Subject: Hand tensioner for plastic strapping

Hello,

We sell packing supplies to warehouses and small factories. Our customers close parcels and pallets with PP or PET strap, and we want our own hand tool that pulls the strap tight round the load and cuts off the surplus. We expect to sell 20,000 a year, and the finished tool should cost us about 20 euros to make.

It has to take strap 10 to 20 mm wide and 0.5 to 1.5 mm thick. We need 2 kN of tension in strap of 1 mm and over, and 1 kN in thinner strap. The packer should not have to push with more than 200 N, whether tightening, cutting or letting go. One full stroke should take in at least 20 mm, and the strap should not slip back more than 5 mm when the hand comes off.

The joint is closed with a separate crimping tool, so the overlap ahead of ours must stay free. Afterwards our tool has to come off the closed, tight loop. It must not cut the strap by accident while somebody is still tightening.

Packers carry it from pallet to pallet all day: no more than 300 mm long, 75 mm wide and 1.2 kg, please. They often wear gloves. It will live in dusty halls and damp loading bays.

A busy bench does about 100 straps a day, or 25,000 a year, and we want a year's work before anything but the cutting edge needs replacing. The customer must be able to change that edge with ordinary hex keys, without taking the rest of the tool apart.

Regards,
Purchasing, packing tools

## Design

**Getting on and off a closed loop**

The strap comes round the load and overlaps itself. The lower strap arrives from behind the tool and must be held; the upper one arrives from the front and must be pulled back. Once the overlap is crimped, the tool is inside a closed loop. A frame with walls on both sides of the strap would be stiffer, but it would be trapped. So everything that touches strap stands out from one side of the body, over a flat sole, and the tool swings out sideways. The price is that every shaft is loaded as a cantilever, with the strap's middle 11 mm outside the wall.

The order follows from the strap: cutter at the nose, just behind the joint, then the pulling member, then the gripper. The cutter's axis is 13 mm above the ground, so its slot is nearly level with the underside of the pulling drum. The lower strap passes under the cutter through a gap of 1.8 mm or more, enough for 1.5 mm strap.

**Pulling 2 kN by hand**

A toothed feed wheel could take in any length, but it pulls by friction. At a coefficient of 0.5 it needs 4 kN pressed through the strap. A slotted windlass traps the strap under its own next turn and needs no pressing force. It takes about four layers of the thickest strap before it fouls the lower strap. The surplus end winds in with the pulled one, so that is only two turns, and long slack must first be pulled through by hand. Whether some 0.2 m of take-up is enough is still to be asked of the buyer.

A 90 degree stroke on a 30 mm head takes in 23.6 mm. A 26 mm head would take in 20.4 mm, but only if the packer always uses the whole stroke. I choose 30 mm and pay for it in hand force. The lever drives the windlass 1:1, with the hand 187 mm from the axis. Gears would lower the force, but they add shafts and cost and slow the take-up.

With 1.5 mm strap, 2 kN acts at 15.75 mm: 31.5 Nm. The overhang loads the near bearing with 3.2 kN and the far one with 1.2 kN; at friction 0.12 on journals of 20 and 16 mm that adds 5 Nm. The hand needs 36.5 / 0.187 = 195 N. Each further layer, or half turn, adds 16 N.

The ratchet wheel has 36 teeth, so the strap slips back at most 10 degrees: 2.7 mm on the first layer and 3.5 mm on the fourth. At the 200 N limit, 37.4 Nm on an arm of 15.7 mm puts 2.4 kN on a pawl. Its 5 mm pin, in double shear, sees 61 MPa. One pawl sits in the lever and an identical one in the base, so one press tool makes both.

**A gripper that the strap tightens**

A toothed cam is the cheapest grip, but it bites on a row or two of teeth. I hinge a flat foot under a swinging leg instead, which spreads the clamp over about 14 mm of strap. The foot's pivot lies 9.5 mm from the leg's shaft, below and a little ahead of it. The strap pulls the foot rearward, and that wedges it down.

The leg leans 29 degrees on 1 mm strap and 35 degrees on 1.5 mm. At 29 degrees, 2 kN gives up to 2 / tan 29 = 3.6 kN of clamp and 4.1 kN in all. On an arm of 14 mm that bends the 12 mm shaft to about 350 MPa, against a yield of some 600 MPa in toughened cast 42CrMo4; fatigue at the unrounded corner by the first plate is still to be worked out. The four shear planes of the M4 pivot screw see 82 MPa. At 35 degrees the points must hold with a coefficient of at least tan 35 = 0.7, and nearer 1 with friction in the pivots. Hence sharp, hardened points. A lobe on the leg lands on the foot 6 degrees before dead centre, so the wedge cannot swing through.

**One lever for three jobs**

A separate trigger and knife lever would each add a casting and a pivot, and the 20 euros argue against both. The same lever does it all: it pumps 96 degrees upward from rest and squeezes 28 degrees below it. The squeeze pushes a roller on a 46 mm release lever and turns the leg through 58 degrees. The pivot rises 9.5 x (cos 12 - cos 70) = 6 mm. The foot tilts as it hangs, so I estimate 4.4 mm of clear lift.

The cutter is a half-round blade turning in a slotted tube. A hardened finger in the lever's hub meets the blade's lever only 12 degrees below rest. Thick strap in the gripper lets the main lever sink 11 degrees, so pumping back to that point stays clear of the cutter by one degree. There is no stop there: beyond it only the spring and the loaded gripper resist. From 12 to 28 degrees the blade turns about 32 degrees. Its 9 Nm comes back as some 18 Nm, or 100 N at the hand on average; I estimate 150 N at the worst point.

**What 20,000 a year pays for**

Base and lever are pressure die-cast A380. Iron with the same walls would weigh 2.6 times as much, and a welded steel body needs labour on every tool. Casting asks for draft, even walls and pockets; the bores are machined in line and the grip pad is milled. Powder coat protects the outside, with fits and pad masked.

Wheel, pawls, hook, blade lever and roller are flat outlines, so they are pressed, sintered and hardened. Leg, foot and release lever have shapes in two directions and are investment cast in 42CrMo4. Only the windlass, cutter tube and blade are cut from bar, because they are mostly round along one axis. Dowels, screws, spring pin and retaining ring are bought to standard. Most steel parts are blackened, and all journals are greased.

**Putting it together**

The base pawl and its leaf go in first, then the blade's spring and lever. Main spring, bush and release lever are lowered between the walls. The leg, with its foot already hinged on, slides through them, the spring is wound up and the cross pin driven. The main lever drops in with its pawl, wheel and hook; the windlass is pushed through from the strap side and held by a ring. Cutter tube and blade go in last.

**Against the brief**

The five design changes called for below are not yet in the model that follows, and each of them holds up its release.

- Strap sizes: met. The windlass slots are 22 x 3 mm, the foot is 20.2 mm wide and the cutter opens at least 1.65 mm.
- 200 N while tightening to 2 kN: missed. It is 195 N on the first layer with fresh grease, over 210 N at friction 0.2, and about 243 N on the fourth layer of thick strap. The lever must be 45 mm longer, which gives (36.5 + 9) / 0.232 = 196 N on the fourth layer with fresh grease, but it takes the tool almost to 300 mm and opens the grip wider. Above a friction of 0.14 that layer still misses, so the force must be measured on it, and the journals regreased at an interval to be found by test.
- 200 N while cutting: to be tested, 150 N estimated for the cut alone. On thick strap at 2 kN the letting go adds to it, which misses until the windlass can be let down first.
- 200 N while letting go: missed if the strap still carries 2 kN. I estimate 200 to 285 N. Each pawl must turn with its pin, which needs a thumb lever outside the casting, so that the lever can first let the windlass down; that unloads the gripper and eases an overtight strap too. While the base pawl is up the hand alone holds the load, so that pawl must drop back by itself when let go; to be tested in gloves.
- Take-up and slip-back: met, 23.6 mm against 20 and at most 3.5 mm against 5.
- Holding 2 kN, or 1 kN in thin strap: to be tested, above all on hard PET.
- Joint left free, tool comes off the loop: the first is met, with nothing ahead of the nose; the second isn't shown until the pad, 10 mm high, is drawn from under tight strap.
- No accidental cut: missed, with one degree of margin on 1.5 mm strap, and no stop against a hard downstroke. The base needs a sprung catch that stops the downstroke at rest, 12 degrees short of the blade, until the packer presses it; to be tested with hard downstrokes. Thick strap leaves the lever below the catch after loading, so it guards only from the first upstroke on, and needs a second notch at 11 degrees for the time before.
- Size: met, about 272 mm long with the lever down, and 63 mm wide, against 300 and 75. The longer lever makes it about 295 mm, and the catch and the base pawl's thumb lever must keep within the 12 mm of width left.
- Mass: about 1 kg as drawn against 1.2 kg; not shown with the five changes, whose mass must be added up.
- Gloves, dust and damp: to be tested. There are no seals, and blackened steel must be kept oiled against rust.
- A year's work: to be tested. The main spring reaches about 1430 MPa at full squeeze and I estimate 40,000 straps. Pad, bores and roller track are aluminium and will wear; if they don't last 25,000 straps, the bores need steel bushes and the track a steel strip.
- Changing the edge: met, with 3 and 2.5 mm hex keys. One screw frees the blade and another the tube; both come out on the strap side.
- 20 euros: not costed; that must be done, with the changes, before release. Castings, sintered parts, the shared pawl and the single lever serve it.

Two castings have little or nothing in hand. I estimate 42 MPa at the pad's root for each kN of clamp, so 150 MPa against a yield of 160. The main lever sees local peaks of about 170 MPa at 200 N, so that is its limit and not a load for every stroke. Yet every 2 kN strap comes close to it, and a break could hurt the packer. With the longer lever, 200 N gives 46.4 Nm; on the first layer of 1 mm strap, at an arm of 18 mm with friction, that pulls 2.6 kN, clamps with 4.7 kN and would bring the pad's root to 197 MPa. The lever needs thicker sections, and the pad, with only 10 mm between ground and strap, must be steel and anchored across the floor. Both must be proved by overload and endurance tests, and they use up some of the 0.2 kg in hand. The ratchet also has no release: until the pawls have their thumb levers, an overtight strap cannot be eased off at the windlass, and cut or let go at full tension it can lash back at the packer.

design.py (build123d, millimetres) builds the pieces and their assembly, and ends with product, the parts list, where each made piece names the folder of its shop programs. Its other words: bodies: what moves as one, the first standing still; joins: how the copies of a body hold; joints: a tree, each at 0 in the pose drawn; stops: copies that meet at the end of a range; followers: pushed along until they touch; springs: their two ends; order: each copy with the way it comes from, and how far; show: about six seconds of the product at work; pushed: stays until it is moved on; yearly: how many are made in a year; spec: the ratings, loads, sizes and flows of such a product. Part 1 of 2:

FILE: design.py
"""Windlass tensioner with cutter for plastic strap, 10 to 20 mm wide and 0.5 to 1.5 mm thick.

Pieces are sketched as seen from the strap side: X toward the tail, Y up, Z out toward the strap.
"""

from functools import cache
from math import acos, asin, atan2, cos, degrees, hypot, radians, sin, tan

from build123d import *


def polar(r, angle, about=(0, 0)):
    return about[0] + r * cos(radians(angle)), about[1] + r * sin(radians(angle))


def opposite(a, b, c):
    """The angle between the sides a and b of a triangle."""
    return degrees(acos((a * a + b * b - c * c) / (2 * a * b)))


# The three axes
AXIS_H = 26.5
WINDLASS_AT, CUTTER_AT, LEG_AT = (0, AXIS_H), (-36.5, 13), (47, AXIS_H)
PLAY = 0.06  # running fits, off the shaft; all are greased at assembly
PIN_D, PAWL_PIN_D, PIN_TIGHT = 4, 5, 0.02  # m6 dowels to ISO 2338 and ISO 8734, in holes reamed so much under size
SCREW_D, TAP_DEPTH = 4, 7  # M4
DRAFT, CORE_DRAFT = 1.5, 1

# Base
HALF, INNER, TOP = 16, 12, 54
NOSE_R, NOSE_H, LIP_X = 20, 17, -56.2
BROW_R = 42
BROW = (7, TOP - BROW_R)
BACK_X, TAIL_X, TAIL_H = 81, 215, 18
SOLE_T, FLOOR_T = 3.4, 3
SOLE_FRONT, SOLE_BACK = 44, 38
PAD_X0, PAD_X1, PAD_H = 26, 60, 10
# Core pockets in the sole: place, length, width, depth
SOLE_POCKETS = [(-50, 4.5, 6, 16, 12), (-52, -9.5, 3.2, 7, 11), (-29.2, 4, 4.4, 12, 3), (31.5, -10.5, 4, 6, 6), (31, 8, 5, 7, 7), (38.5, 8, 4, 7, 11),
                *[(x, 24.5, 3.2, 21, 5) for x in (27, 34, 41, 48, 55)], *[(x, -0.5, 3.6, 23, 7) for x in (45, 52)]]
PAD_ROOT_R, SEAM_W = 1, 1
PANEL_DEPTH, PANEL_RIM, PANEL_R = 1.2, 5.3, 21.8
LEG_COLLAR_R, WINDLASS_COLLAR_R, CUTTER_COLLAR_R = 18.5, 19.3, 11.5
HANDLE_R, WALL_EDGE = 9, 1.5
CUTTER_BOSS_R, BLADE_GAP = 12, (-5.4, -10.2)
GAP_FRONT, GAP_FLOOR = -48, 4.8
RECESS_D, RECESS_FLOOR = 30.6, 14.5  # the windlass's head stands in a recess and runs on its shank
WINDLASS_BOSS, LEG_BOSS, LEG_BOSS_R = 9, 10.2, 17  # inner faces of the near wall's bosses
RIB_X, RIB_H, RIB_T = 59, 13, 4  # seat of the base pawl's leaf and of the main spring's tail
POST_R, POST_GAP, PAWL_PIN_END = 6, 3.4, 9  # the posts that carry the base pawl
KNOCK_D = 2.8  # a punch through the near wall drives the base pawl's pin back out
BRIDGE_X, BRIDGE_H, BRIDGE_W = 49.5, 12.3, 19  # carries the grip pad's bending across the floor

# Lever, about its own middle plane
REST, SQUEEZE, LIFT = 36, 28, 96
MID = -1.5
ARM_HALF, ARM_LOW, ARM_HIGH, ARM_EDGE = 7.5, 9, 25, 2
HUB_R, HUB_NEAR, HUB_FAR, HUB_BOSS = 23, 6.7, -8.9, 10
COLLAR_R, COLLAR_END = 11, -9.4  # carries the hook and takes the lever's side thrust
HEEL_X, HEEL_ANGLE, HEEL_R = 43, 50, 12
STOP_Y, STOP_FROM, STOP_TO, THROAT_R = -3, 29, 32.5, 7  # the flat under the heel that ends the squeeze
BACK_ROUND = (13, ARM_HIGH - 5, 5)
SLOT_HALF = 3.9  # room for wheel and pawls
GATE_FLAT = (4, 5.6)
CORE_R, SCREW_POCKETS = 1.3, [[(39.3, 20.5), (41.6, 19.1), (42.4, 20.5)], [(50.2, 15), (53.3, 14.5), (53.3, 17.5)]]  # either side of the leaf's screw
WEB, EJECTOR_D, EJECTORS = 3, 5.5, [(49.5, 17), (155, 17)]
ARM_POCKET = [(61.5, 17, 5), (150, 13.5, 1.5), (150, 20.5, 1.5)]
KNOB_POCKET = [(160, 13.5, 1.5), (176, 23, 10), (185, 24, 6), (167, 32, -10), (160, 20.5, 1.5)]
# Sections of the ball knob and its neck: place, underside, top, half width, corner radius
KNOB = [(152, ARM_LOW, ARM_HIGH, ARM_HALF, ARM_EDGE), (157, 9, 25.1, 7.5, 2.1), (162, 9, 25.4, 7.7, 2.5), (167, 9, 26.6, 8.2, 3.5),
        (171.5, 9.1, 29.1, 9.3, 5.4), (176, 9.3, 33.1, 11.1, 8.4), (180.5, 9.8, 36.5, 12.6, 11), (185.5, 10.8, 37.8, 13.3, 12.2),
        (190.5, 12.2, 36.7, 12.2, 11.3), (194.3, 14.5, 34.4, 10, 9.3), (197.2, 17.8, 31.1, 6.7, 6.2), (198.8, 22, 27, 2.5, 2.2)]

# Windlass
HEAD_D, HEAD_BORE, HEAD_END, STRAP_SLOT, SLOT_END = 30, 17.5, 39, 3, 17
HOLLOW_END, SHOULDER = 21, RECESS_FLOOR + 0.2
SEAT_D, SEAT_FLATS, SEAT_END = 20, 17, -4.6  # the near journal, which ends in a square for the wheel
STUB_D, STUB_END = 16, -19
RING_AT, RING_T, GROOVE_D, GROOVE_W = -16.2, 1, 15.2, 1.1  # DIN 471 ring for a 16 mm shaft

# Ratchet
TEETH, TIP_R, ROOT_R, RATCHET_W = 36, 18.4, 17, 6.5
PAWL_L, PAWL_R, PAWL_CIRCLE, PAWL_ANGLE, PAWL_LIFT = 24, 5, 34.5, 20, 5
PITCH = 360 / TEETH
FLATS_END = MID + RATCHET_W / 2 + 0.7
BASE_PAWL_ANGLE = REST + PAWL_ANGLE - 8 * PITCH
BASE_PAWL_AT = polar(PAWL_CIRCLE, BASE_PAWL_ANGLE, WINDLASS_AT)
LEVER_PAWL_AT = polar(PAWL_CIRCLE, PAWL_ANGLE)
PAWL_LEAN = 180 - opposite(PAWL_CIRCLE, PAWL_L, ROOT_R + 0.05)
WINDLASS_ANGLE = REST + PAWL_ANGLE + opposite(PAWL_CIRCLE, ROOT_R, PAWL_L + 0.05) - 11 * PITCH
LEAF_T, LEAF_W, LEAF_R, LEAF_TAIL, LEAF_HOLE = 0.4, 6, 3, 4, 4.2
LEVER_LEAF = [(9, 33), (20, 0)]  # each straight and the bend after it
BASE_LEAF = [(15.5, 37.5), (20, 0)]
LEAF_SEAT, LEAF_SEAT_ANGLE = (44, 14), 150  # the screw's axis passes 8 mm outside the hub: room for the tap's chuck and the driver
LEAF_SEAT_L, ROOF_R = 14.5, 4  # the seat runs on past the screw and rounds into the slot's roof

# Cutter
HOUSING_D, HOUSING_END, HOUSING_BACK, BLADE_D = 16, 38, BLADE_GAP[0], 10
HOUSING_PLAY = 0.03  # a slip fit
ANVIL, MOUTH, MOUTH_FLARE = -0.6, 2, 4  # the slot widens toward the windlass
RELIEF_D, RELIEF_Y, CUTTER_SLOT_END = 3.4, 1, 15.3  # the slot ends in a round hole, inside the wall
# An ISO 4027 screw's cone point in a seat sets the housing's depth and angle
SET_SCREW_D, SET_SCREW_L, SET_SCREW_AT, SET_SEAT, SET_TIP = 5, 6, 3, 2, 0.6
BLADE_TURN, BLADE_END = 33, HOUSING_END - 0.1
BLADE_FLAT, BLADE_RAKE, BLADE_ROOT, BLADE_ROOT_R = 1.05, 1.5, 14, 3  # the edge rises toward the tip, so that the cut runs across the strap
# The blade lever is screwed onto the blade's square; its hub, heel, tip and tail
BLADE_LEVER_T, SQUARE, SQUARE_D, WASHER_T = 4.2, 7, 9, 0.8
BLADE_SHOULDER = (sum(BLADE_GAP) + BLADE_LEVER_T) / 2
BLADE_BACK = BLADE_SHOULDER - BLADE_LEVER_T + 0.3
BLADE_HUB_R, BLADE_HEEL, BLADE_TIP, BLADE_TAIL = 6.8, (13.6, -3.7, 1.5), (18.2, -1.3, 0.5), (-9.4, 3, 1)
RETURN_D, RETURN_WIRE, RETURN_L = 3.5, 0.4, 13.5  # the spring under the tail reopens the blade
RETURN_AT = (CUTTER_AT[0] - 9.2, CUTTER_AT[1] + BLADE_TAIL[1] - BLADE_TAIL[2] - RETURN_L, sum(BLADE_GAP) / 2)
RIM_R, RIM_START, RIM_FROM = 22.6, 82, -3.7
RIM_INNER, HOOK_T = 15, 2.2
# Strap of 1.5 mm in the gripper lets the lever sink 11 degrees; the finger meets the blade lever at 12
FINGER_R, FINGER_NOSE, FINGER_ANGLE, FINGER_END = 24.7, 1.5, 200, 216
NOTCH = [(-21.85, 0.2, 0.8), (-20.3, -1.6, -1), (-21, -4.9, -1.5)]

# Gripper
LEG_D, LEG_BACK = 12, -15.5
LEG_R, LEG_PLATES = 8.5, [(16.2, 21), (25, 30), (34, 37.5)]
LOBE, NECK_D, CAP_R, CAP_H = (-7.3, -7.4, 5), 13.6, 5, 0.8
LEG_PARTING = degrees(atan2(-LOBE[1], -LOBE[0]))
THROW, WEDGE, ROCK, LUG_R = 9.5, 12, 30, 3.4
PIVOT = polar(THROW, 270 - WEDGE)
FOOT_FRONT, FOOT_BACK, FOOT_SIDES, FOOT_T = -12, 7.5, (17.1, 37.3), 3.5
FOOT_LOW = PAD_H - AXIS_H - PIVOT[1]
FOOT_TOP = FOOT_LOW + FOOT_T
GRIP_PITCH, GRIP_GROOVES, GRIP_END, GRIP_STOCK = 1.2, (13, 16), 2.5, 0.15  # 60 degree grooves across and along the foot leave sharp points
GRIP_DEPTH = GRIP_PITCH / 2 / tan(radians(30))
COIL_X, COIL_D, COIL_WIRE, COIL_L, COIL_SEAT = -6.3, 3, 0.4, 9, 1  # foot spring
COIL_LOW, COIL_Z = PIVOT[1] + FOOT_TOP - COIL_SEAT, sum(LEG_PLATES[1]) / 2
PIVOT_L, PIVOT_HOLE = 20, 4.1  # the screw's thread fills the first plate and its shank locks against it

# Release lever and main spring
RELEASE_L, RELEASE_R, RELEASE_TIP, RELEASE_SIDES, FORK_SIDES = 46, 10, 4.5, (-10.8, -3.9), (-9.5, 4.5)
ROLLER_D, ROLLER_W, ROLLER_Z = 12, 7.5, sum(FORK_SIDES) / 2
RELEASE_ANGLE = 90 + REST - degrees(acos((ARM_LOW - ROLLER_D / 2 + LEG_AT[0] * sin(radians(REST))) / RELEASE_L))
LEG_SWING = 58
CROSS_PIN_ANGLE, CROSS_PIN_L, CROSS_PIN_Z = 68, 20, sum(RELEASE_SIDES) / 2  # it can be driven on through, over the rib
PEG_X, PEG_D, PEG_END = 17.5, 4, 0.5
WIRE, SPRING_R, SPRING_PITCH, SPRING_FROM, FIXED_TAIL, MOVING_TAIL = 2.4, 10.5, 2.5, 8.6, 15.4, 14.5
BUSH_D, BUSH_L = 17, 13.6
SPRING_IN = 263.1
SPRING_OUT = RELEASE_ANGLE + degrees(acos((SPRING_R + (WIRE + PEG_D) / 2) / PEG_X))
SPRING_WRAP = 4 * 360 + SPRING_IN - SPRING_OUT

UP = (Align.CENTER, Align.CENTER, Align.MIN)
DOWN = (Align.CENTER, Align.CENTER, Align.MAX)


def level(z):
    return Plane.XY.offset(z)


def belt(*wheels):
    """The face inside a belt that runs anticlockwise round (x, y, r): r = 0 is a corner, r < 0 a hollow."""
    runs = []
    for a, b in zip(wheels, wheels[1:] + wheels[:1]):
        side = degrees(atan2(b[1] - a[1], b[0] - a[0]) - acos((a[2] - b[2]) / hypot(b[0] - a[0], b[1] - a[1])))
        runs.append((Vector(polar(a[2], side, a)), Vector(polar(b[2], side, b))))
    edges = []
    for (start, end), (onward, _) in zip(runs, runs[1:] + runs[:1]):
        edges.append(Edge.make_line(start, end))
        if (onward - end).length > 1e-6:
            edges.append(Edge.make_tangent_arc(end, end - start, onward))
    return Face(Wire(edges))


def arch(at, r, foot):
    """A round top on legs that spread down to the height foot."""
    spread = r + (at[1] - foot) * tan(radians(DRAFT)) + 0.01
    return belt((at[0] + spread, foot, 0), (*at, r), (at[0] - spread, foot, 0))


def gap(near, far, height):
    """The room between two side faces that open upward with the core's draft, near and far at that height."""
    with BuildPart() as room:
        with BuildSketch(Plane.ZY):
            low, high = [(h - height) * tan(radians(CORE_DRAFT)) for h in (-30, 70)]
            Polygon((far - low, -30), (near + low, -30), (near + high, 70), (far - high, 70), align=None)
        extrude(amount=230, both=True)
    return room.part


def rod(d, start, end, at=(0, 0)):
    return Pos(*at, min(start, end)) * Solid.make_cylinder(d / 2, abs(end - start))


def faces_at(shape, z):
    return shape.faces().filter_by(Plane.XY).filter_by_position(Axis.Z, z - 0.01, z + 0.01)


# ---------------------------------------------------------------- base

BASE_OUTLINE = [(BACK_X, -10, 0), (BACK_X + 11, 21.5, -10), (180, 19.5, -21), (202.5, TAIL_H - 2, 0), (TAIL_X, TAIL_H, 0),
                (179, TOP - 35, 35), (*BROW, BROW_R), (*CUTTER_AT, NOSE_R), (LIP_X + 1.5, -10, 0)]
CHANNEL_FLOOR = [(-47, 70, 0), (-46, FLOOR_T, 0), (BACK_X - 7.5, FLOOR_T + 3, 3), (BACK_X + 11, 21.5, -13.5), (180, 19.5, -25),
                 (207, 10, 0), (225, 10, 0), (225, 70, 0)]


@cache
def base_channel():
    """Half of the room between the walls."""
    with BuildPart() as trough:
        with BuildSketch():
            add(belt(*CHANNEL_FLOOR))
        extrude(amount=HALF)
        add(gap(INNER, -INNER, TOP), mode=Mode.INTERSECT)
        wall = trough.faces().sort_by(Axis.Z)[-1]
        fillet([e for e in wall.edges() if e.center().Y < TOP and -46 < e.center().X < 210], 3)
        with BuildSketch():
            Polygon((-70, NOSE_H - 0.3), (-44, NOSE_H), (-44, 70), (-70, 70), align=None)
        add(extrude(amount=HALF, mode=Mode.PRIVATE) & gap(INNER, -INNER, TOP))
    return trough.part


def base_shell():
    """Half of the body: the outline with its draft, the rounded handle and the channel."""
    with BuildPart() as shell:
        with BuildSketch():
            add(belt(*BASE_OUTLINE))
        extrude(amount=HALF, taper=DRAFT)
        under = lambda p: BACK_X - 1 < p.X < 204 and p.Y < 42
        fillet([e for e in faces_at(shell, HALF)[0].edges() if under(e.center())], HANDLE_R)
        split(bisect_by=Plane.ZX)
        add(base_channel(), mode=Mode.SUBTRACT)
        rims = [e for z in (HALF, INNER) for e in shell.edges() if e.length > 5 and abs(e.center().Z - z) < 0.7
                and (e.center().Y > 43 or e.center().X > 209 and e.center().Y > TAIL_H + 1 or e.center().X < 0 and e.center().Y > (NOSE_H + 1 if z == INNER else 1))]
        fillet(rims, WALL_EDGE)
    return shell.part


def base_sole():
    """The sole with its lip, the ramp and the grip pad."""
    with BuildPart() as sole:
        for z, less in ((-HALF, 0.2), (0, 0), (SOLE_FRONT, 0.55)):
            with BuildSketch(level(z)):
                Polygon((LIP_X + less, 0), (PAD_X0, 0), (PAD_X0, SOLE_T - less), (LIP_X + 4 + less, SOLE_T - less), (LIP_X + less, 2 - less), align=None)
        loft(ruled=True)
        for z, less in ((INNER + 1, 0), (SOLE_FRONT, 0.7)):
            with BuildSketch(level(z)):
                add(belt((10, 0, 0), (PAD_X1 - less, 0, 0), (PAD_X1 - less, PAD_H + 1 - less, 0), (PAD_X0 + 1, PAD_H + 1 - less, 0), (13, 14.5 - less, -11), (10, 2, 0)))
        loft(ruled=True)
        with BuildSketch(Plane.XZ.offset(-2 * PAD_H)):
            add(belt((-70, -HALF, 0), (PAD_X1, -HALF, 0), (PAD_X1, SOLE_BACK, 0), (LIP_X + 8.6, SOLE_FRONT - 8.1, 8), (LIP_X, 20, 0), (-70, 20, 0)))
        extrude(amount=2 * PAD_H, mode=Mode.INTERSECT)
    return sole.part


def lever_point(x, y, turn):
    """Where a point of the lever lies in the side view, with the lever turned from rest."""
    return *polar(y, REST + turn + 90, polar(x, REST + turn, WINDLASS_AT)), 0


@cache
def base_hollows():
    """What the core sinks into nose and floor."""
    # The blade lever swings in a gap of the cutter's boss and rests on its ledge
    slope = degrees(atan2(BLADE_HEEL[1], BLADE_HEEL[0]) + asin((BLADE_HUB_R - BLADE_HEEL[2]) / hypot(*BLADE_HEEL[:2])))
    ledge = polar(BLADE_HUB_R + 0.05, slope - 90, CUTTER_AT)
    with BuildPart() as hollows:
        with BuildSketch(level(-HALF)):
            Polygon((GAP_FRONT, GAP_FLOOR), (-29, GAP_FLOOR), polar(8, slope, ledge), polar(13, slope, ledge), (-22, 30), (GAP_FRONT - 0.5, 30), align=None)
        extrude(amount=HALF)
        add(gap(*BLADE_GAP, GAP_FLOOR), mode=Mode.INTERSECT)
        with Locations(Plane(RETURN_AT, z_dir=(0, 1, 0))):
            Cone(RETURN_D / 2 + 0.15, RETURN_D / 2 + 0.35, GAP_FLOOR, align=UP)
        # A trough in the closed floor clears the hook's finger
        add(rod(2 * FINGER_R + 1, -HALF, 0, WINDLASS_AT) & gap(-3.6, -INNER, TOP))
    return hollows.part


def base_bosses():
    """What stands inside the channel."""
    # The lever's back lands on a flat of the cutter's boss, and its heel on a tower on each pawl post
    flat = belt(*[lever_point(x, y, LIFT) for x, y in ((5, 20), (25, 20), (25, ARM_HIGH), (5, ARM_HIGH))])
    front, back = [lever_point(x, STOP_Y + 0.1, -SQUEEZE) for x in (STOP_FROM, STOP_TO)]
    tower = belt((front[0] - 0.5, 2, 0), (back[0] + 0.7, 2, 0), back, front)
    post = belt((BRIDGE_X - 3, 2, 0), (BRIDGE_X - 3, BRIDGE_H - 0.3, 0), (*BASE_PAWL_AT, POST_R), (BASE_PAWL_AT[0] - POST_R - 0.3, 2, 0))
    with BuildPart() as bosses:
        with BuildSketch():
            add(arch(CUTTER_AT, CUTTER_BOSS_R, 2) - flat)
        extrude(amount=INNER + 0.5, both=True)
        for outline, room in ((arch(WINDLASS_AT, 18.5, 2), gap(WINDLASS_BOSS, -20, AXIS_H - 15)),
                              (arch(LEG_AT, LEG_BOSS_R, 2), gap(LEG_BOSS, -20, AXIS_H)),
                              (arch(BASE_PAWL_AT, PAWL_R + 0.5, 2) + tower, gap(20, MID - POST_GAP, FLOOR_T)),
                              (post + tower, gap(MID + POST_GAP, -20, FLOOR_T))):
            with BuildSketch():
                add(outline)
            add(extrude(amount=INNER + 0.5, both=True, mode=Mode.PRIVATE) - room)
        with BuildSketch(Plane.ZX.offset(2)):
            with Locations((0, BRIDGE_X)):
                Rectangle(2 * INNER + 1.6, BRIDGE_W)
        extrude(amount=BRIDGE_H - 2, taper=DRAFT)
        with BuildSketch(Plane.ZX.offset(2)):
            with Locations((0, RIB_X)):
                Rectangle(2 * INNER + 1.6, RIB_T)
            with Locations((MID, RIB_X)):
                Circle(4.3)
        extrude(amount=RIB_H - 2, taper=DRAFT)
    return bosses.part


@cache
def base_casting():
    half, inside, sole, hollows = base_shell(), base_bosses(), base_sole(), base_hollows()
    with BuildPart() as base:
        add(half)
        mirror(about=Plane.XY)
        add(inside)
        # Sunk panel in the near wall, with a collar round each axis
        with BuildSketch(level(HALF - PANEL_DEPTH)):
            add(belt((LEG_AT[0] + PANEL_R, FLOOR_T, 0), (*LEG_AT, PANEL_R), (*BROW, BROW_R - PANEL_RIM), (*CUTTER_AT, NOSE_R - PANEL_RIM),
                     (CUTTER_AT[0] - 11, FLOOR_T, 0)))
        extrude(amount=PANEL_DEPTH + 0.3, taper=-30, mode=Mode.SUBTRACT)
        with BuildSketch(level(HALF - PANEL_DEPTH)):
            add(arch(LEG_AT, LEG_COLLAR_R, 2))
            with Locations(WINDLASS_AT):
                Circle(WINDLASS_COLLAR_R)
            with Locations(CUTTER_AT):
                Circle(CUTTER_COLLAR_R)
        extrude(amount=PANEL_DEPTH, taper=30)
        add(sole - Pos(0, 0, -1) * Box(96, 10, 2 * INNER + 3, mode=Mode.PRIVATE))
        panel = base.edges().filter_by_position(Axis.Z, HALF - PANEL_DEPTH - 0.1, HALF - PANEL_DEPTH + 0.1)
        fillet([e for e in panel if CUTTER_AT[0] < e.center().X < PAD_X0 + 2 and FLOOR_T < e.bounding_box().max.Y < PAD_H + 1.5], 0.8)
        # Pockets that core the nose and the pad from underneath
        for x, z, length, width, depth in SOLE_POCKETS:
            with BuildSketch(Plane.ZX):
                with Locations((z, x)):
                    RectangleRounded(width, length, 1.5)
            extrude(amount=depth, taper=3, mode=Mode.SUBTRACT)
        add(hollows, mode=Mode.SUBTRACT)
        # The seam up the nose
        with BuildSketch():
            Polygon((LIP_X - 0.4, 0), (LIP_X + 2, 0), (LIP_X + 2, CUTTER_AT[1]), (LIP_X - 0.4, CUTTER_AT[1]), align=None)
        extrude(amount=SEAM_W / 2, both=True)
    return base.part

@cache
def make_base():
    with BuildPart() as base:
        add(base_casting())
        bores = [rod(RECESS_D, 20, RECESS_FLOOR, WINDLASS_AT), rod(SEAT_D, 20, 0, WINDLASS_AT), rod(STUB_D, 0, -20, WINDLASS_AT), rod(LEG_D, 20, -20, LEG_AT),
                 rod(HOUSING_D, 20, HOUSING_BACK - 1, CUTTER_AT), rod(BLADE_D, 0, -20, CUTTER_AT),
                 rod(PAWL_PIN_D - PIN_TIGHT, -20, PAWL_PIN_END, BASE_PAWL_AT), rod(KNOCK_D, 0, 20, BASE_PAWL_AT)]
        add(bores, mode=Mode.SUBTRACT)
        with Locations((*BASE_PAWL_AT, PAWL_PIN_END)):
            Cone(PAWL_PIN_D / 2 - 0.1, 0, 1.4, align=UP, mode=Mode.SUBTRACT)
        for d, z in ((RECESS_D, HALF), (SEAT_D, RECESS_FLOOR)):
            with Locations((*WINDLASS_AT, z)):
                Cone(d / 2, d / 2 + 0.5, 0.5, align=DOWN, mode=Mode.SUBTRACT)
        # The grip pad is milled flat, with a round root
        with BuildSketch(Plane.ZY.offset(-PAD_X1 - 1)):
            with Locations((HALF + 0.1, PAD_H)):
                RectangleRounded(30, 4, PAD_ROOT_R, align=Align.MIN)
        extrude(amount=PAD_X1 - PAD_X0 + 7, mode=Mode.SUBTRACT)
        with Locations(Plane((RIB_X, RIB_H, MID), z_dir=(0, 1, 0))):
            Cylinder(SCREW_D / 2, TAP_DEPTH, align=DOWN, mode=Mode.SUBTRACT)
        with Locations(Plane((CUTTER_AT[0], 0, SET_SCREW_AT), z_dir=(0, 1, 0))):
            Cylinder(SET_SCREW_D / 2, 8, align=UP, mode=Mode.SUBTRACT)
    return base.part


# ---------------------------------------------------------------- lever and cutter hook


def knob_section(x, low, high, half, radius):
    lean = half * tan(radians(DRAFT))
    with BuildSketch(Plane.YZ.offset(x)) as section:
        Polygon((low, 0), (low + lean, -half), (high - lean, -half), (high, 0), (high - lean, half), (low + lean, half), align=None)
        fillet([v for v in section.vertices() if abs(v.Y) > 1], radius)
    return section.sketch.face()


def rim_sector(grow):
    """The part of the hub that the hook's rim and finger take."""
    apex = polar(-grow, (RIM_START + FINGER_END) / 2)
    return belt((*apex, 0), (*polar(40, RIM_START, apex), 0), (-40, 40, 0), (*polar(40, FINGER_END, apex), 0))


@cache
def lever_slot():
    """The room for wheel and pawls between the cheeks, open underneath."""
    roof = polar(ROOF_R, LEAF_SEAT_ANGLE + 90, polar(LEAF_SEAT_L, LEAF_SEAT_ANGLE, LEAF_SEAT))
    with BuildPart() as slot:
        with BuildSketch():
            add(belt((0, 0, TIP_R + 0.7), (-TIP_R - 0.9, -5, 0), (-30, -6, 0), (-30, -30, 0), (*polar(-50, LEAF_SEAT_ANGLE, LEAF_SEAT), 0), (*roof, ROOF_R), (20, 17.5, ROOF_R)))
        extrude(amount=10, both=True)
        add(Rot(0, 0, 180) * gap(SLOT_HALF, -SLOT_HALF, 0), mode=Mode.INTERSECT)
        fillet([e for side in slot.faces().sort_by(SortBy.AREA)[-2:] for e in side.edges() if e.bounding_box().max.Y > -5.5], 0.6)
    return slot.part


@cache
def lever_casting():
    # The underside runs from the hub through a round throat to the stop, and up the heel
    underside = [(0, 0, HUB_R), (STOP_FROM - 0.5, STOP_Y - THROAT_R, -THROAT_R), (HEEL_X - (ARM_LOW - STOP_Y) / tan(radians(HEEL_ANGLE)), STOP_Y, 0),
                 (*polar(HEEL_R / cos(radians(HEEL_ANGLE / 2)), HEEL_ANGLE / 2 - 90, (HEEL_X, ARM_LOW)), -HEEL_R)]
    with BuildPart() as arm:
        with BuildSketch():
            add(belt(*underside, (160, ARM_LOW, 0), (160, ARM_HIGH, 0), BACK_ROUND))
        extrude(amount=ARM_HALF, taper=DRAFT)
        fillet([e for e in faces_at(arm, ARM_HALF)[0].edges() if e.center().X < 150], ARM_EDGE)
        split(bisect_by=Plane.YZ.offset(KNOB[0][0]), keep=Keep.BOTTOM)
        mirror(about=Plane.XY)
        loft([knob_section(*row) for row in KNOB])
    slot = lever_slot()
    with BuildPart() as lever:
        add(arm.part)
        # Hub: sunk on the strap side round a boss, raised on the far side, where the hook lies in it
        with Locations((0, 0, HUB_NEAR)):
            Cone(29, 31, 2, align=UP, mode=Mode.SUBTRACT)
            Cone(14.5, 14, HUB_BOSS - HUB_NEAR, align=UP)
        with BuildSketch():
            add(belt(*underside[:3], (*LEVER_PAWL_AT, PAWL_R + 1), BACK_ROUND))
        extrude(amount=-HUB_FAR, dir=(0, 0, -1), taper=DRAFT)
        with BuildSketch(level(RIM_FROM + 0.2)):
            add(rim_sector(0.2))
            Circle(RIM_INNER - 0.2, mode=Mode.SUBTRACT)
        extrude(amount=-8, mode=Mode.SUBTRACT)
        add(rod(2 * RIM_INNER + 0.6, HUB_FAR + HOOK_T + 0.1, -12), mode=Mode.SUBTRACT)
        with Locations((0, 0, COLLAR_END)):
            Cone(COLLAR_R - 0.1, COLLAR_R, HOOK_T + 1, align=UP)
        # The gate is trimmed to a flat on the hub's front
        with Locations((-HUB_R, 0)):
            Box(1, *GATE_FLAT, align=(Align.MIN, Align.CENTER, Align.CENTER))
        add(slot, mode=Mode.SUBTRACT)
        # Pockets on both sides
        with BuildPart(mode=Mode.PRIVATE) as pockets:
            with BuildSketch(level(WEB / 2)):
                add([belt(*ARM_POCKET), belt(*KNOB_POCKET)])
            extrude(amount=18, taper=-2)
            fillet(pockets.edges().group_by(Axis.Z)[0], 0.8)
            mirror(about=Plane.XY)
        add(pockets.part, mode=Mode.SUBTRACT)
        # Cored from the far side, round the boss of the leaf's screw
        with BuildPart(mode=Mode.SUBTRACT) as cores:
            with BuildSketch(level(2.5)):
                add([belt(*[(*at, CORE_R) for at in corners]) for corners in SCREW_POCKETS])
            extrude(amount=ARM_HALF + 3, dir=(0, 0, -1), taper=-3)
            fillet(cores.edges().group_by(Axis.Z)[-1], 0.8)
        # Ejector marks
        with BuildSketch(level(ARM_HALF - 0.3)):
            with Locations(EJECTORS):
                Circle(EJECTOR_D / 2)
        extrude(amount=1, mode=Mode.SUBTRACT)
    return lever.part


def leaf_seat():
    """Where the lever pawl's leaf is screwed down, in the lever."""
    return Plane((*LEAF_SEAT, 0), (*polar(1, LEAF_SEAT_ANGLE), 0), (*polar(1, LEAF_SEAT_ANGLE + 90), 0)).location


@cache
def make_lever():
    with BuildPart() as lever:
        add(lever_casting())
        add([rod(SEAT_D, 12, 0), rod(STUB_D, 0, -12), rod(PAWL_PIN_D - PIN_TIGHT, 12, -12, LEVER_PAWL_AT)], mode=Mode.SUBTRACT)
        with Locations(leaf_seat()):
            Cylinder(SCREW_D / 2, TAP_DEPTH, align=DOWN, mode=Mode.SUBTRACT)
    return lever.part


@cache
def hook_rim():
    with BuildSketch() as rim:
        nose, back = [(*polar(FINGER_R - FINGER_NOSE, angle), FINGER_NOSE) for angle in (FINGER_ANGLE, FINGER_END - 6)]
        add(belt((0, 0, RIM_R), *NOTCH, nose, back, (*polar(HUB_R, FINGER_END + 1), 0)))
        add(rim_sector(0), mode=Mode.INTERSECT)
        fillet([v for v in rim.vertices() if v.Y > RIM_INNER], 0.8)
        Circle(RIM_INNER, mode=Mode.SUBTRACT)
    return rim.sketch


def make_hook():
    with BuildPart() as hook:
        add(hook_rim())
        extrude(amount=RIM_FROM - HUB_FAR)
        with BuildSketch():
            Circle(RIM_INNER)
            Circle(COLLAR_R + 0.15, mode=Mode.SUBTRACT)
        extrude(amount=HOOK_T)
    return hook.part


# ---------------------------------------------------------------- windlass and ratchet


def windlass_profile(stock=0):
    """Radius and level along the outside, from the head's end, with grinding stock on the journals."""
    head, (seat, stub) = HEAD_D / 2, [(d - PLAY) / 2 + stock for d in (SEAT_D, STUB_D)]
    lead, edge = 1 + stock, 0.5 + stock
    return [(head - 2, HEAD_END), (head, HEAD_END - 3), (head, SHOULDER + 0.5), (head - 0.5, SHOULDER), (seat, SHOULDER),
            (seat, SEAT_END + lead), (seat - lead, SEAT_END), (stub, SEAT_END), (stub, STUB_END + edge), (stub - edge, STUB_END)]


def make_windlass():
    with BuildPart() as windlass:
        with BuildSketch(Plane.XZ):
            Polygon((0, STUB_END), *windlass_profile()[::-1], (HEAD_BORE / 2, HEAD_END), (HEAD_BORE / 2, HOLLOW_END), (0, HOLLOW_END - HEAD_BORE / 2 * tan(radians(20))), align=None)
            with Locations((GROOVE_D / 2, RING_AT)):
                Rectangle(2, GROOVE_W, align=(Align.MIN, Align.MAX), mode=Mode.SUBTRACT)
        revolve(axis=Axis.Z)
        with BuildSketch(level(SLOT_END)):
            for angle in (0, 90):
                Rectangle(2 * HEAD_D, STRAP_SLOT, rotation=angle)
        extrude(amount=HEAD_D, mode=Mode.SUBTRACT)
        with BuildSketch(level(FLATS_END)):
            Circle(SEAT_D)
            Rectangle(SEAT_FLATS - PLAY, SEAT_FLATS - PLAY, mode=Mode.SUBTRACT)
        extrude(amount=-10, mode=Mode.SUBTRACT)
    return windlass.part


def make_wheel():
    with BuildPart() as wheel:
        with BuildSketch() as teeth:
            Polygon(*[polar(r, k * PITCH + a) for k in range(TEETH) for r, a in ((ROOT_R, 0), (TIP_R, 0), (TIP_R, 1.2))], align=None)
            fillet([v for v in teeth.vertices() if hypot(v.X, v.Y) < ROOT_R + 0.1], 0.25)
        extrude(amount=RATCHET_W / 2, both=True)
        with BuildSketch() as bore:
            Circle(SEAT_D / 2 + 0.05)
            Rectangle(SEAT_FLATS + 0.1, SEAT_FLATS + 0.1, mode=Mode.INTERSECT)
            fillet(bore.vertices(), 1)
        extrude(amount=RATCHET_W, both=True, mode=Mode.SUBTRACT)
    return wheel.part


def make_pawl():
    nose = opposite(PAWL_L, ROOT_R, PAWL_CIRCLE)
    with BuildPart() as pawl:
        with BuildSketch() as outline:
            # The underside is hollowed over the next tooth
            add(belt((0, 0, PAWL_R), (*polar(3.4, -nose, (PAWL_L, 0)), 0), (PAWL_L, 0, 0), (PAWL_L - 3.2, 4.9, -5)))
            fillet(outline.vertices().sort_by(Axis.X)[-2:], 0.3)
            Circle(PAWL_PIN_D / 2 + 0.1, mode=Mode.SUBTRACT)
        extrude(amount=RATCHET_W / 2, both=True)
    return pawl.part


def leaf_line(path):
    """The middle line of a leaf spring, from its tail past the screw at the origin."""
    at, way, edges = Vector(-LEAF_TAIL, LEAF_T / 2), Vector(1, 0), []
    for k, (straight, bend) in enumerate(path):
        edges.append(Edge.make_line(at, at := at + way * (straight + LEAF_TAIL * (k == 0))))
        if bend:
            chord = way.rotate(Axis.Z, bend / 2) * ((2 * LEAF_R + LEAF_T) * sin(radians(abs(bend) / 2)))
            edges.append(Edge.make_tangent_arc(at, way, at := at + chord))
            way = way.rotate(Axis.Z, bend)
    return Plane.XZ * Wire(edges)


def leaf(path):
    with BuildPart() as spring:
        with BuildSketch(Plane.YZ.offset(-LEAF_TAIL)):
            Rectangle(LEAF_W, LEAF_T, align=(Align.CENTER, Align.MIN))
        sweep(path=leaf_line(path))
        Cylinder(LEAF_HOLE / 2, 2, mode=Mode.SUBTRACT)
    return spring.part


def make_lever_leaf():
    return leaf(LEVER_LEAF)


def make_base_leaf():
    return leaf(BASE_LEAF)


# ---------------------------------------------------------------- cutter


def housing_profile(stock=0):
    r = (HOUSING_D - HOUSING_PLAY) / 2 + stock
    taper, edge = 1 + stock, 0.5 + stock
    return [(r - taper, HOUSING_END), (r, HOUSING_END - 3.5 * taper), (r, HOUSING_BACK + edge), (r - edge, HOUSING_BACK)]


def make_housing():
    with BuildPart() as housing:
        with BuildSketch(Plane.XZ):
            Polygon((BLADE_D / 2, HOUSING_BACK), *housing_profile()[::-1], (BLADE_D / 2, HOUSING_END), align=None)
        revolve(axis=Axis.Z)
        with BuildSketch(level(CUTTER_SLOT_END)):
            with Locations((-BLADE_D / 2, ANVIL)):
                for angle in (0, MOUTH_FLARE):
                    Rectangle(2 * HOUSING_D, MOUTH, angle, align=(Align.CENTER, Align.MIN))
        extrude(amount=HOUSING_END, mode=Mode.SUBTRACT)
        with Locations(Plane((0, RELIEF_Y, CUTTER_SLOT_END), z_dir=(1, 0, 0))):
            Cylinder(RELIEF_D / 2, 2 * HOUSING_D, mode=Mode.SUBTRACT)
        with Locations(Plane((0, -HOUSING_D / 2, SET_SCREW_AT), z_dir=(0, 1, 0))):
            Cone(SET_SEAT, 0, SET_SEAT, align=UP, mode=Mode.SUBTRACT)
    return housing.part


def make_blade():
    with BuildPart() as blade:
        add(rod(BLADE_D - PLAY, BLADE_SHOULDER, BLADE_END) + rod(SQUARE_D, BLADE_BACK, BLADE_SHOULDER))
        chamfer([blade.edges().sort_by(Axis.Z)[k] for k in (0, -1)], 0.3)
        with BuildSketch(level(BLADE_SHOULDER)):
            Circle(BLADE_D)
            Rectangle(SQUARE, SQUARE, mode=Mode.SUBTRACT)
        extrude(amount=-BLADE_LEVER_T, mode=Mode.SUBTRACT)
        # The cutting edge: the flat meets the round at 77 degrees at the root and 70 at the tip
        with BuildSketch(Plane.YZ):
            with Locations((BLADE_FLAT, BLADE_ROOT)):
                RectangleRounded(BLADE_D, HOUSING_END, BLADE_ROOT_R, rotation=-BLADE_RAKE, align=(Align.MAX, Align.MIN))
        extrude(amount=BLADE_D, both=True, mode=Mode.SUBTRACT)
        add(rod(SCREW_D, BLADE_BACK, BLADE_BACK + TAP_DEPTH + 1), mode=Mode.SUBTRACT)
    return blade.part


def make_blade_lever():
    hub = (0, 0, BLADE_HUB_R)
    with BuildPart() as arm:
        with BuildSketch():
            add(belt(hub, BLADE_HEEL, BLADE_TIP, (11, 6.5, -5.5), hub, BLADE_TAIL, (-7.4, 1.5, -0.5)))
            RectangleRounded(SQUARE + 0.08, SQUARE + 0.08, 0.8, mode=Mode.SUBTRACT)
        extrude(amount=-BLADE_LEVER_T)
    return arm.part


# ---------------------------------------------------------------- gripper


@cache
def leg_head():
    # The lobe lands on the foot 6 degrees before dead centre; the heel ends the foot's rocking the other way
    heel = polar(4.2, ROCK, polar(-FOOT_TOP - 2, ROCK - 90, PIVOT))
    with BuildPart() as head:
        for start, end in LEG_PLATES:
            with BuildSketch(level(start)):
                add(belt((0, 0, LEG_R), LOBE, (*PIVOT, LUG_R), (*heel, 2)))
            extrude(amount=end - start)
        fillet(head.edges().filter_by(Plane.XY), 0.6)
        add(rod(NECK_D, LEG_PLATES[0][1], LEG_PLATES[2][0], polar(1, LEG_PARTING)))
        with BuildSketch(level(LEG_PLATES[2][1])):
            add(belt((0, 0, CAP_R), (-3.8, 0, 2)))
        extrude(amount=CAP_H, taper=15)
    return head.part


def make_leg():
    with BuildPart() as leg:
        add(rod(LEG_D - PLAY, LEG_BACK, LEG_PLATES[0][0]))
        chamfer(leg.edges().sort_by(Axis.Z)[0], 0.6)
        add(leg_head())
        add([rod(SCREW_D, *LEG_PLATES[0], PIVOT), rod(PIVOT_HOLE, LEG_PLATES[1][0], 40, PIVOT)], mode=Mode.SUBTRACT)
        with Locations(Plane((PIVOT[0] + COIL_X, COIL_LOW + COIL_L, COIL_Z), z_dir=(0, 1, 0))):
            Cylinder(COIL_D / 2 + 0.2, COIL_L, align=DOWN, mode=Mode.SUBTRACT)
        with Locations(Plane((0, 0, CROSS_PIN_Z), z_dir=(*polar(1, RELEASE_ANGLE + CROSS_PIN_ANGLE), 0))):
            Cylinder(PIN_D / 2, 2 * LEG_D, mode=Mode.SUBTRACT)
    return leg.part


@cache
def foot_casting():
    with BuildPart() as foot:
        with BuildSketch(Plane.ZX.offset(FOOT_LOW - GRIP_STOCK)):
            with Locations((sum(FOOT_SIDES) / 2, (FOOT_FRONT + FOOT_BACK) / 2)):
                RectangleRounded(FOOT_SIDES[1] - FOOT_SIDES[0], FOOT_BACK - FOOT_FRONT, 1)
        extrude(amount=FOOT_T + GRIP_STOCK)
        fillet(foot.edges().group_by(Axis.Y)[-1], 0.6)
        # The heel is relieved, so that it rolls clear of the pad as the leg swings
        with BuildSketch():
            Polygon((GRIP_END - 1.2, FOOT_LOW - 0.3), (FOOT_BACK + 1, FOOT_LOW - 0.3), (FOOT_BACK + 1, FOOT_LOW + 1.4), align=None)
        extrude(amount=40, mode=Mode.SUBTRACT)
        for (_, start), (end, _) in zip(LEG_PLATES, LEG_PLATES[1:]):
            with BuildSketch(level(start + 0.3)):
                add(belt((5, FOOT_TOP, 0), (0, 0, LUG_R), (-6.5, 1.6, 1.2), (-10.5, FOOT_TOP, 0)))
            extrude(amount=end - start - 0.6)
        top = foot.faces().filter_by(Plane.XZ).filter_by_position(Axis.Y, FOOT_TOP - 0.01, FOOT_TOP + 0.01)[0]
        fillet([e for lug in top.inner_wires() for e in lug.edges().filter_by(Axis.X)], 0.5)
        with Locations(Plane((COIL_X, FOOT_TOP, COIL_Z), z_dir=(0, 1, 0))):
            Cylinder(COIL_D / 2 + 0.2, COIL_SEAT, align=DOWN, mode=Mode.SUBTRACT)
    return foot.part


def make_foot():
    across, along = GRIP_GROOVES
    with BuildPart() as foot:
        add(foot_casting())
        with BuildSketch():
            with Locations([(FOOT_FRONT + k * GRIP_PITCH, FOOT_LOW) for k in range(across)]):
                RegularPolygon(GRIP_DEPTH, 3, rotation=90)
            Circle(PIVOT_HOLE / 2)
        extrude(amount=40, mode=Mode.SUBTRACT)
        with BuildSketch(Plane.ZY):
            with Locations((sum(FOOT_SIDES) / 2, FOOT_LOW)), GridLocations(GRIP_PITCH, 0, along, 1):
                RegularPolygon(GRIP_DEPTH, 3, rotation=90)
        extrude(amount=20, both=True, mode=Mode.SUBTRACT)
    return foot.part


@cache
def release_casting():
    with BuildPart() as arm:
        with BuildSketch():
            add(belt((0, 0, RELEASE_R), (RELEASE_L, 0, RELEASE_TIP)))
        extrude(amount=12, both=True)
        # Cranked toward the middle of the main lever, and forked for the roller
        with BuildSketch(Plane.XZ):
            (far, near), (fork_far, fork_near) = RELEASE_SIDES, FORK_SIDES
            add(belt((-12, far, 0), (27, far + 3, 3), (36, fork_far - 3, -3), (52, fork_far, 0), (52, fork_near, 0), (36, fork_near - 3, 3), (27.5, near + 3, -3), (-12, near, 0)))
        extrude(amount=12, both=True, mode=Mode.INTERSECT)
        fillet([e for e in arm.edges() if e.bounding_box().size.X > 0.1], 0.8)
        with Locations((RELEASE_L - ROLLER_D / 2 - 1, 0, ROLLER_Z)):
            Box(20, 20, ROLLER_W + 0.6, align=(Align.MIN, Align.CENTER, Align.CENTER), mode=Mode.SUBTRACT)
        add(rod(PEG_D, RELEASE_SIDES[1], PEG_END, (PEG_X, 0)))
    return arm.part


def make_release():
    with BuildPart() as arm:
        add(release_casting())
        add([rod(LEG_D, -12, 12), rod(PIN_D - PIN_TIGHT, -12, 12, (RELEASE_L, 0))], mode=Mode.SUBTRACT)
        with Locations(Plane((0, 0, CROSS_PIN_Z), z_dir=(*polar(1, CROSS_PIN_ANGLE), 0))):
            Cylinder(PIN_D / 2, 3 * RELEASE_R, mode=Mode.SUBTRACT)
    return arm.part


def sleeve(outer, inner, length):
    with BuildPart() as part:
        Cylinder(outer / 2, length, align=UP)
        Hole(inner / 2)
    return part.part


def make_roller():
    return sleeve(ROLLER_D, PIN_D + 0.2, ROLLER_W)

def make_bush():
    return sleeve(BUSH_D, LEG_D + 0.2, BUSH_L)


def make_foot_spring():
    return sleeve(COIL_D, COIL_D - 2 * COIL_WIRE, COIL_L)


def make_blade_spring():
    return sleeve(RETURN_D, RETURN_D - 2 * RETURN_WIRE, RETURN_L)


@cache
def spring_line():
    """The main spring's wire, from the tail on the base to the tail on the release lever."""
    coil = Edge.make_helix(SPRING_PITCH, SPRING_PITCH * SPRING_WRAP / 360, SPRING_R)
    coil = Pos(0, 0, SPRING_FROM) * Rot(0, 0, SPRING_IN) * Rot(180, 0, 0) * coil
    first, last = coil @ 0 + polar(FIXED_TAIL, SPRING_IN + 90), coil @ 1 + polar(MOVING_TAIL, SPRING_OUT - 90)
    return Wire([Edge.make_line(first, coil @ 0), coil, Edge.make_line(coil @ 1, last)])


def make_main_spring():
    wire = spring_line()
    with BuildPart() as spring:
        with BuildSketch(Plane(wire @ 0, z_dir=wire % 0)):
            Circle(WIRE / 2)
        sweep(path=wire, is_frenet=True)
    return spring.part


# ---------------------------------------------------------------- standard parts


def make_cap_screw(length):
    with BuildPart() as screw:
        Cylinder(SCREW_D / 2, length, align=DOWN)
        Cylinder(3.5, 4, align=UP)
        with BuildSketch(level(4)):
            RegularPolygon(1.5, 6, major_radius=False)
        extrude(amount=-2.2, mode=Mode.SUBTRACT)
    return screw.part


def make_set_screw():
    with BuildPart() as screw:
        with BuildSketch(Plane.XZ):
            r = SET_SCREW_D / 2
            Polygon((0, 0), (0, -SET_SCREW_L), (SET_TIP, -SET_SCREW_L), (r, r - SET_TIP - SET_SCREW_L), (r, 0), align=None)
        revolve(axis=Axis.Z)
        with BuildSketch():
            RegularPolygon(1.25, 6, major_radius=False)
        extrude(amount=-2, mode=Mode.SUBTRACT)
    return screw.part


def make_washer():
    return sleeve(9, 4.3, WASHER_T)


def make_dowel(d, length):
    with BuildPart() as dowel:
        Cylinder(d / 2, length, align=UP)
        chamfer(dowel.edges().filter_by(GeomType.CIRCLE), 0.4)
    return dowel.part


def make_pivot_screw():
    with BuildPart() as screw:
        Cylinder(SCREW_D / 2, PIVOT_L, align=UP)
        chamfer(screw.edges().filter_by(GeomType.CIRCLE), 0.3)
        with Locations((0, 0, PIVOT_L)):
            Box(0.7, SCREW_D, 1.4, align=DOWN, mode=Mode.SUBTRACT)
    return screw.part


def make_cross_pin():
    with BuildPart() as pin:
        Cylinder(PIN_D / 2, CROSS_PIN_L)
        Hole(PIN_D / 2 - 0.8)
        Box(PIN_D, 0.4, CROSS_PIN_L, align=(Align.MIN, Align.CENTER, Align.CENTER), mode=Mode.SUBTRACT)
    return pin.part


def make_ring():
    with BuildPart() as ring:
        with BuildSketch():
            with Locations((0, 0.6)):
                Circle(GROOVE_D / 2 + 1.6)
            with Locations((0, -9.2)):
                RectangleRounded(8.5, 4.4, 1.6)
            Circle(GROOVE_D / 2, mode=Mode.SUBTRACT)
            Rectangle(1.5, 15, align=(Align.CENTER, Align.MAX), mode=Mode.SUBTRACT)
            with Locations((-2.4, -9.4), (2.4, -9.4)):
                Circle(0.85, mode=Mode.SUBTRACT)
        extrude(amount=-RING_T)
    return ring.part


# ---------------------------------------------------------------- places


def on(at=(0, 0), z=0, angle=0):
    """A place in the side view: the point, the level toward the strap, and the turn anticlockwise."""
    return Rot(90, 0, 0) * Pos(*at, z) * Rot(0, 0, angle)


def spot(place, *point):
    return [round(v, 3) for v in (place * Pos(*point)).position]


def way(angle):
    return spot(on(), *polar(1, angle), 0)


ALONG_X = Rot(0, 90, 0)
LEVER = on(WINDLASS_AT, MID, REST)
LEVER_PAWL = LEVER * Rot(0, 0, PAWL_ANGLE) * Pos(PAWL_CIRCLE, 0) * Rot(0, 0, PAWL_LEAN)
BASE_PAWL = on(BASE_PAWL_AT, MID, BASE_PAWL_ANGLE + PAWL_LEAN)
LEVER_SEAT = LEVER * leaf_seat()
BASE_SEAT = Pos(RIB_X, -MID, RIB_H) * Rot(0, 0, 180)
LEG, RELEASE = on(LEG_AT), on(LEG_AT, 0, RELEASE_ANGLE)
FOOT = LEG * Pos(*PIVOT)
FOOT_SPRING = FOOT * Pos(COIL_X, FOOT_TOP - COIL_SEAT, COIL_Z) * Rot(-90, 0, 0)
BLADE_END_FACE = on(CUTTER_AT, BLADE_SHOULDER - BLADE_LEVER_T) * Rot(180, 0, 0)
BLADE_SPRING = on() * Pos(RETURN_AT) * Rot(-90, 0, 0)
OUT, FAR, ABOVE, BELOW = [0, -1, 0], [0, 1, 0], [0, 0, 1], [0, 0, -1]
RED, BLACK = "#d4162c paint", "blackened steel"


def hinge(name, parent, place, **more):
    return {"name": name, "type": "hinge", "on": parent, "moves": name, "at": spot(place, 0, 0, 0), "axis": OUT, **more}


def made(folder, material, finish=BLACK, **more):
    return {"folder": folder, "material": material, "finish": finish, **more}


def put(name, direction, travel, **more):
    return {"put": [name], "from": direction, "travel": travel, **more}


def thread(start, end, male=False, d=SCREW_D, pitch=0.7):
    return [{"male": male, "d": d, "pitch": pitch, "from": start, "to": end}]


if __name__ == "__main__":
    pawl, leaf_screw = make_pawl(), make_cap_screw(6)
    assembly = Compound(children=[
        on() * make_base(),  # Base-1
        LEVER * make_lever(),  # Lever-1
        LEVER * Pos(0, 0, HUB_FAR) * make_hook(),  # Cutter hook-1
        on(WINDLASS_AT, 0, WINDLASS_ANGLE) * make_windlass(),  # Windlass-1
        on(WINDLASS_AT, MID, WINDLASS_ANGLE) * make_wheel(),  # Ratchet wheel-1
        on(WINDLASS_AT, RING_AT - 0.05) * make_ring(),  # Retaining ring-1
        LEVER_PAWL * pawl,  # Pawl-1
        BASE_PAWL * pawl,  # Pawl-2
        LEVER_PAWL * Pos(0, 0, HUB_FAR) * make_dowel(PAWL_PIN_D, 16),  # Lever pawl pin-1
        on(BASE_PAWL_AT, -HALF) * make_dowel(PAWL_PIN_D, 24),  # Base pawl pin-1
        LEVER_SEAT * make_lever_leaf(),  # Lever leaf spring-1
        BASE_SEAT * make_base_leaf(),  # Base leaf spring-1
        *[seat * Pos(0, 0, LEAF_T) * leaf_screw for seat in (LEVER_SEAT, BASE_SEAT)],  # Leaf screw
        on(CUTTER_AT) * make_housing(),  # Cutter housing-1
        on(CUTTER_AT) * make_blade(),  # Blade-1
        on(CUTTER_AT, BLADE_SHOULDER) * make_blade_lever(),  # Blade lever-1
        BLADE_END_FACE * make_washer(),  # Blade washer-1
        BLADE_END_FACE * Pos(0, 0, WASHER_T) * make_cap_screw(8),  # Blade screw-1
        BLADE_SPRING * make_blade_spring(),  # Blade spring-1
        Pos(CUTTER_AT[0], -SET_SCREW_AT, CUTTER_AT[1] - HOUSING_D / 2 + SET_SEAT - SET_TIP - SET_SCREW_L) * Rot(180, 0, 0) * make_set_screw(),  # Housing screw-1
        LEG * make_leg(),  # Gripper leg-1
        FOOT * make_foot(),  # Gripper foot-1
        FOOT * Pos(0, 0, LEG_PLATES[0][0]) * make_pivot_screw(),  # Pivot screw-1
        FOOT_SPRING * make_foot_spring(),  # Foot spring-1
        RELEASE * make_release(),  # Release lever-1
        RELEASE * Pos(RELEASE_L, 0, ROLLER_Z - ROLLER_W / 2) * make_roller(),  # Roller-1
        RELEASE * Pos(RELEASE_L, 0, FORK_SIDES[0]) * make_dowel(PIN_D, 14),  # Roller pin-1
        on(LEG_AT, CROSS_PIN_Z, RELEASE_ANGLE + CROSS_PIN_ANGLE) * ALONG_X * make_cross_pin(),  # Cross pin-1
        on(LEG_AT, RELEASE_SIDES[1] + 0.1) * make_bush(),  # Spring bush-1
        LEG * make_main_spring(),  # Main spring-1
    ])

product = {
    "name": "Strapping tensioner with cutter",
    "yearly": 20000,
    "pieces": {
        "Base": made("base", "aluminium A380", RED),  # the grip pad and the bores are masked and stay bare
        "Lever": made("lever", "aluminium A380", RED),
        "Cutter hook": made("hook", "sintered steel"),
        "Windlass": made("windlass", "alloy steel 42CrMo4"),
        "Ratchet wheel": made("wheel", "sintered steel"),
        "Pawl": made("pawl", "sintered steel"),
        "Lever leaf spring": made("lever_leaf", "spring steel", flexible=True),
        "Base leaf spring": made("base_leaf", "spring steel", flexible=True),
        "Cutter housing": made("housing", "case-hardening steel 16MnCr5"),
        "Blade": made("blade", "case-hardening steel 16MnCr5", "steel"),
        "Blade lever": made("blade_lever", "sintered steel"),
        "Blade spring": made("blade_spring", "spring steel"),
        "Gripper leg": made("leg", "alloy steel 42CrMo4", threads=thread([*PIVOT, LEG_PLATES[0][1]], [*PIVOT, LEG_PLATES[0][0]])),
        "Gripper foot": made("foot", "alloy steel 42CrMo4"),
        "Foot spring": made("foot_spring", "spring steel"),
        "Release lever": made("release", "alloy steel 42CrMo4"),
        "Roller": made("roller", "sintered steel", "steel"),
        "Spring bush": made("bush", "sintered steel", "steel"),
        "Main spring": made("main_spring", "spring steel"),
        "Retaining ring": {"bought": "retaining ring DIN 471 16 x 1", "material": "spring steel", "finish": BLACK, "grams": 0.7},
        "Lever pawl pin": {"bought": "hardened and ground dowel pin ISO 8734 5 x 16", "material": "bearing steel 100Cr6", "finish": "steel", "grams": 2.4},
        "Base pawl pin": {"bought": "hardened and ground dowel pin ISO 8734 5 x 24", "material": "bearing steel 100Cr6", "finish": "steel", "grams": 3.7},
        "Roller pin": {"bought": "ISO2338 4x14"},
        "Leaf screw": {"bought": "ISO4762 M4x6"},
        "Blade screw": {"bought": "ISO4762 M4x8"},
        "Blade washer": {"bought": "ISO7089 M4"},
        "Housing screw": {"bought": "socket set screw with cone point ISO 4027 M5 x 6", "material": "steel", "finish": BLACK, "grams": 0.6,
                          "threads": thread([0, 0, 0], [0, 0, -4.1], male=True, d=SET_SCREW_D, pitch=0.8)},
        "Pivot screw": {"bought": "slotted headless screw with shank ISO 2342 M4 x 20", "material": "steel", "finish": BLACK, "grams": 2,
                        "threads": thread([0, 0, 0], [0, 0, 4.8], male=True)},
        "Cross pin": {"bought": "slotted spring pin ISO 8752 4 x 20", "material": "spring steel", "finish": BLACK, "grams": 1.2},
    },
    "bodies": {
        "frame": ["Base-1"],
        "lever": ["Lever-1", "Cutter hook-1", "Lever pawl pin-1", "Lever leaf spring-1", "Leaf screw-1"],
        "windlass": ["Windlass-1", "Ratchet wheel-1", "Retaining ring-1"],
        "lever pawl": ["Pawl-1"],
        "base pawl": ["Pawl-2"],
        "blade": ["Blade-1", "Blade lever-1", "Blade washer-1", "Blade screw-1"],
        "leg": ["Gripper leg-1", "Pivot screw-1", "Release lever-1", "Roller pin-1", "Cross pin-1", "Foot spring-1"],
        "foot": ["Gripper foot-1"],
        "roller": ["Roller-1"],
    },
    # The cross pin springs against its holes, and every screw is set with thread locker
    "joins": [["Lever pawl pin-1", "Lever-1", "press"], ["Base pawl pin-1", "Base-1", "press"], ["Roller pin-1", "Release lever-1", "press"],
              ["Cross pin-1", "Release lever-1", "press"], ["Cross pin-1", "Gripper leg-1", "press"], ["Retaining ring-1", "Windlass-1", "snap"]],
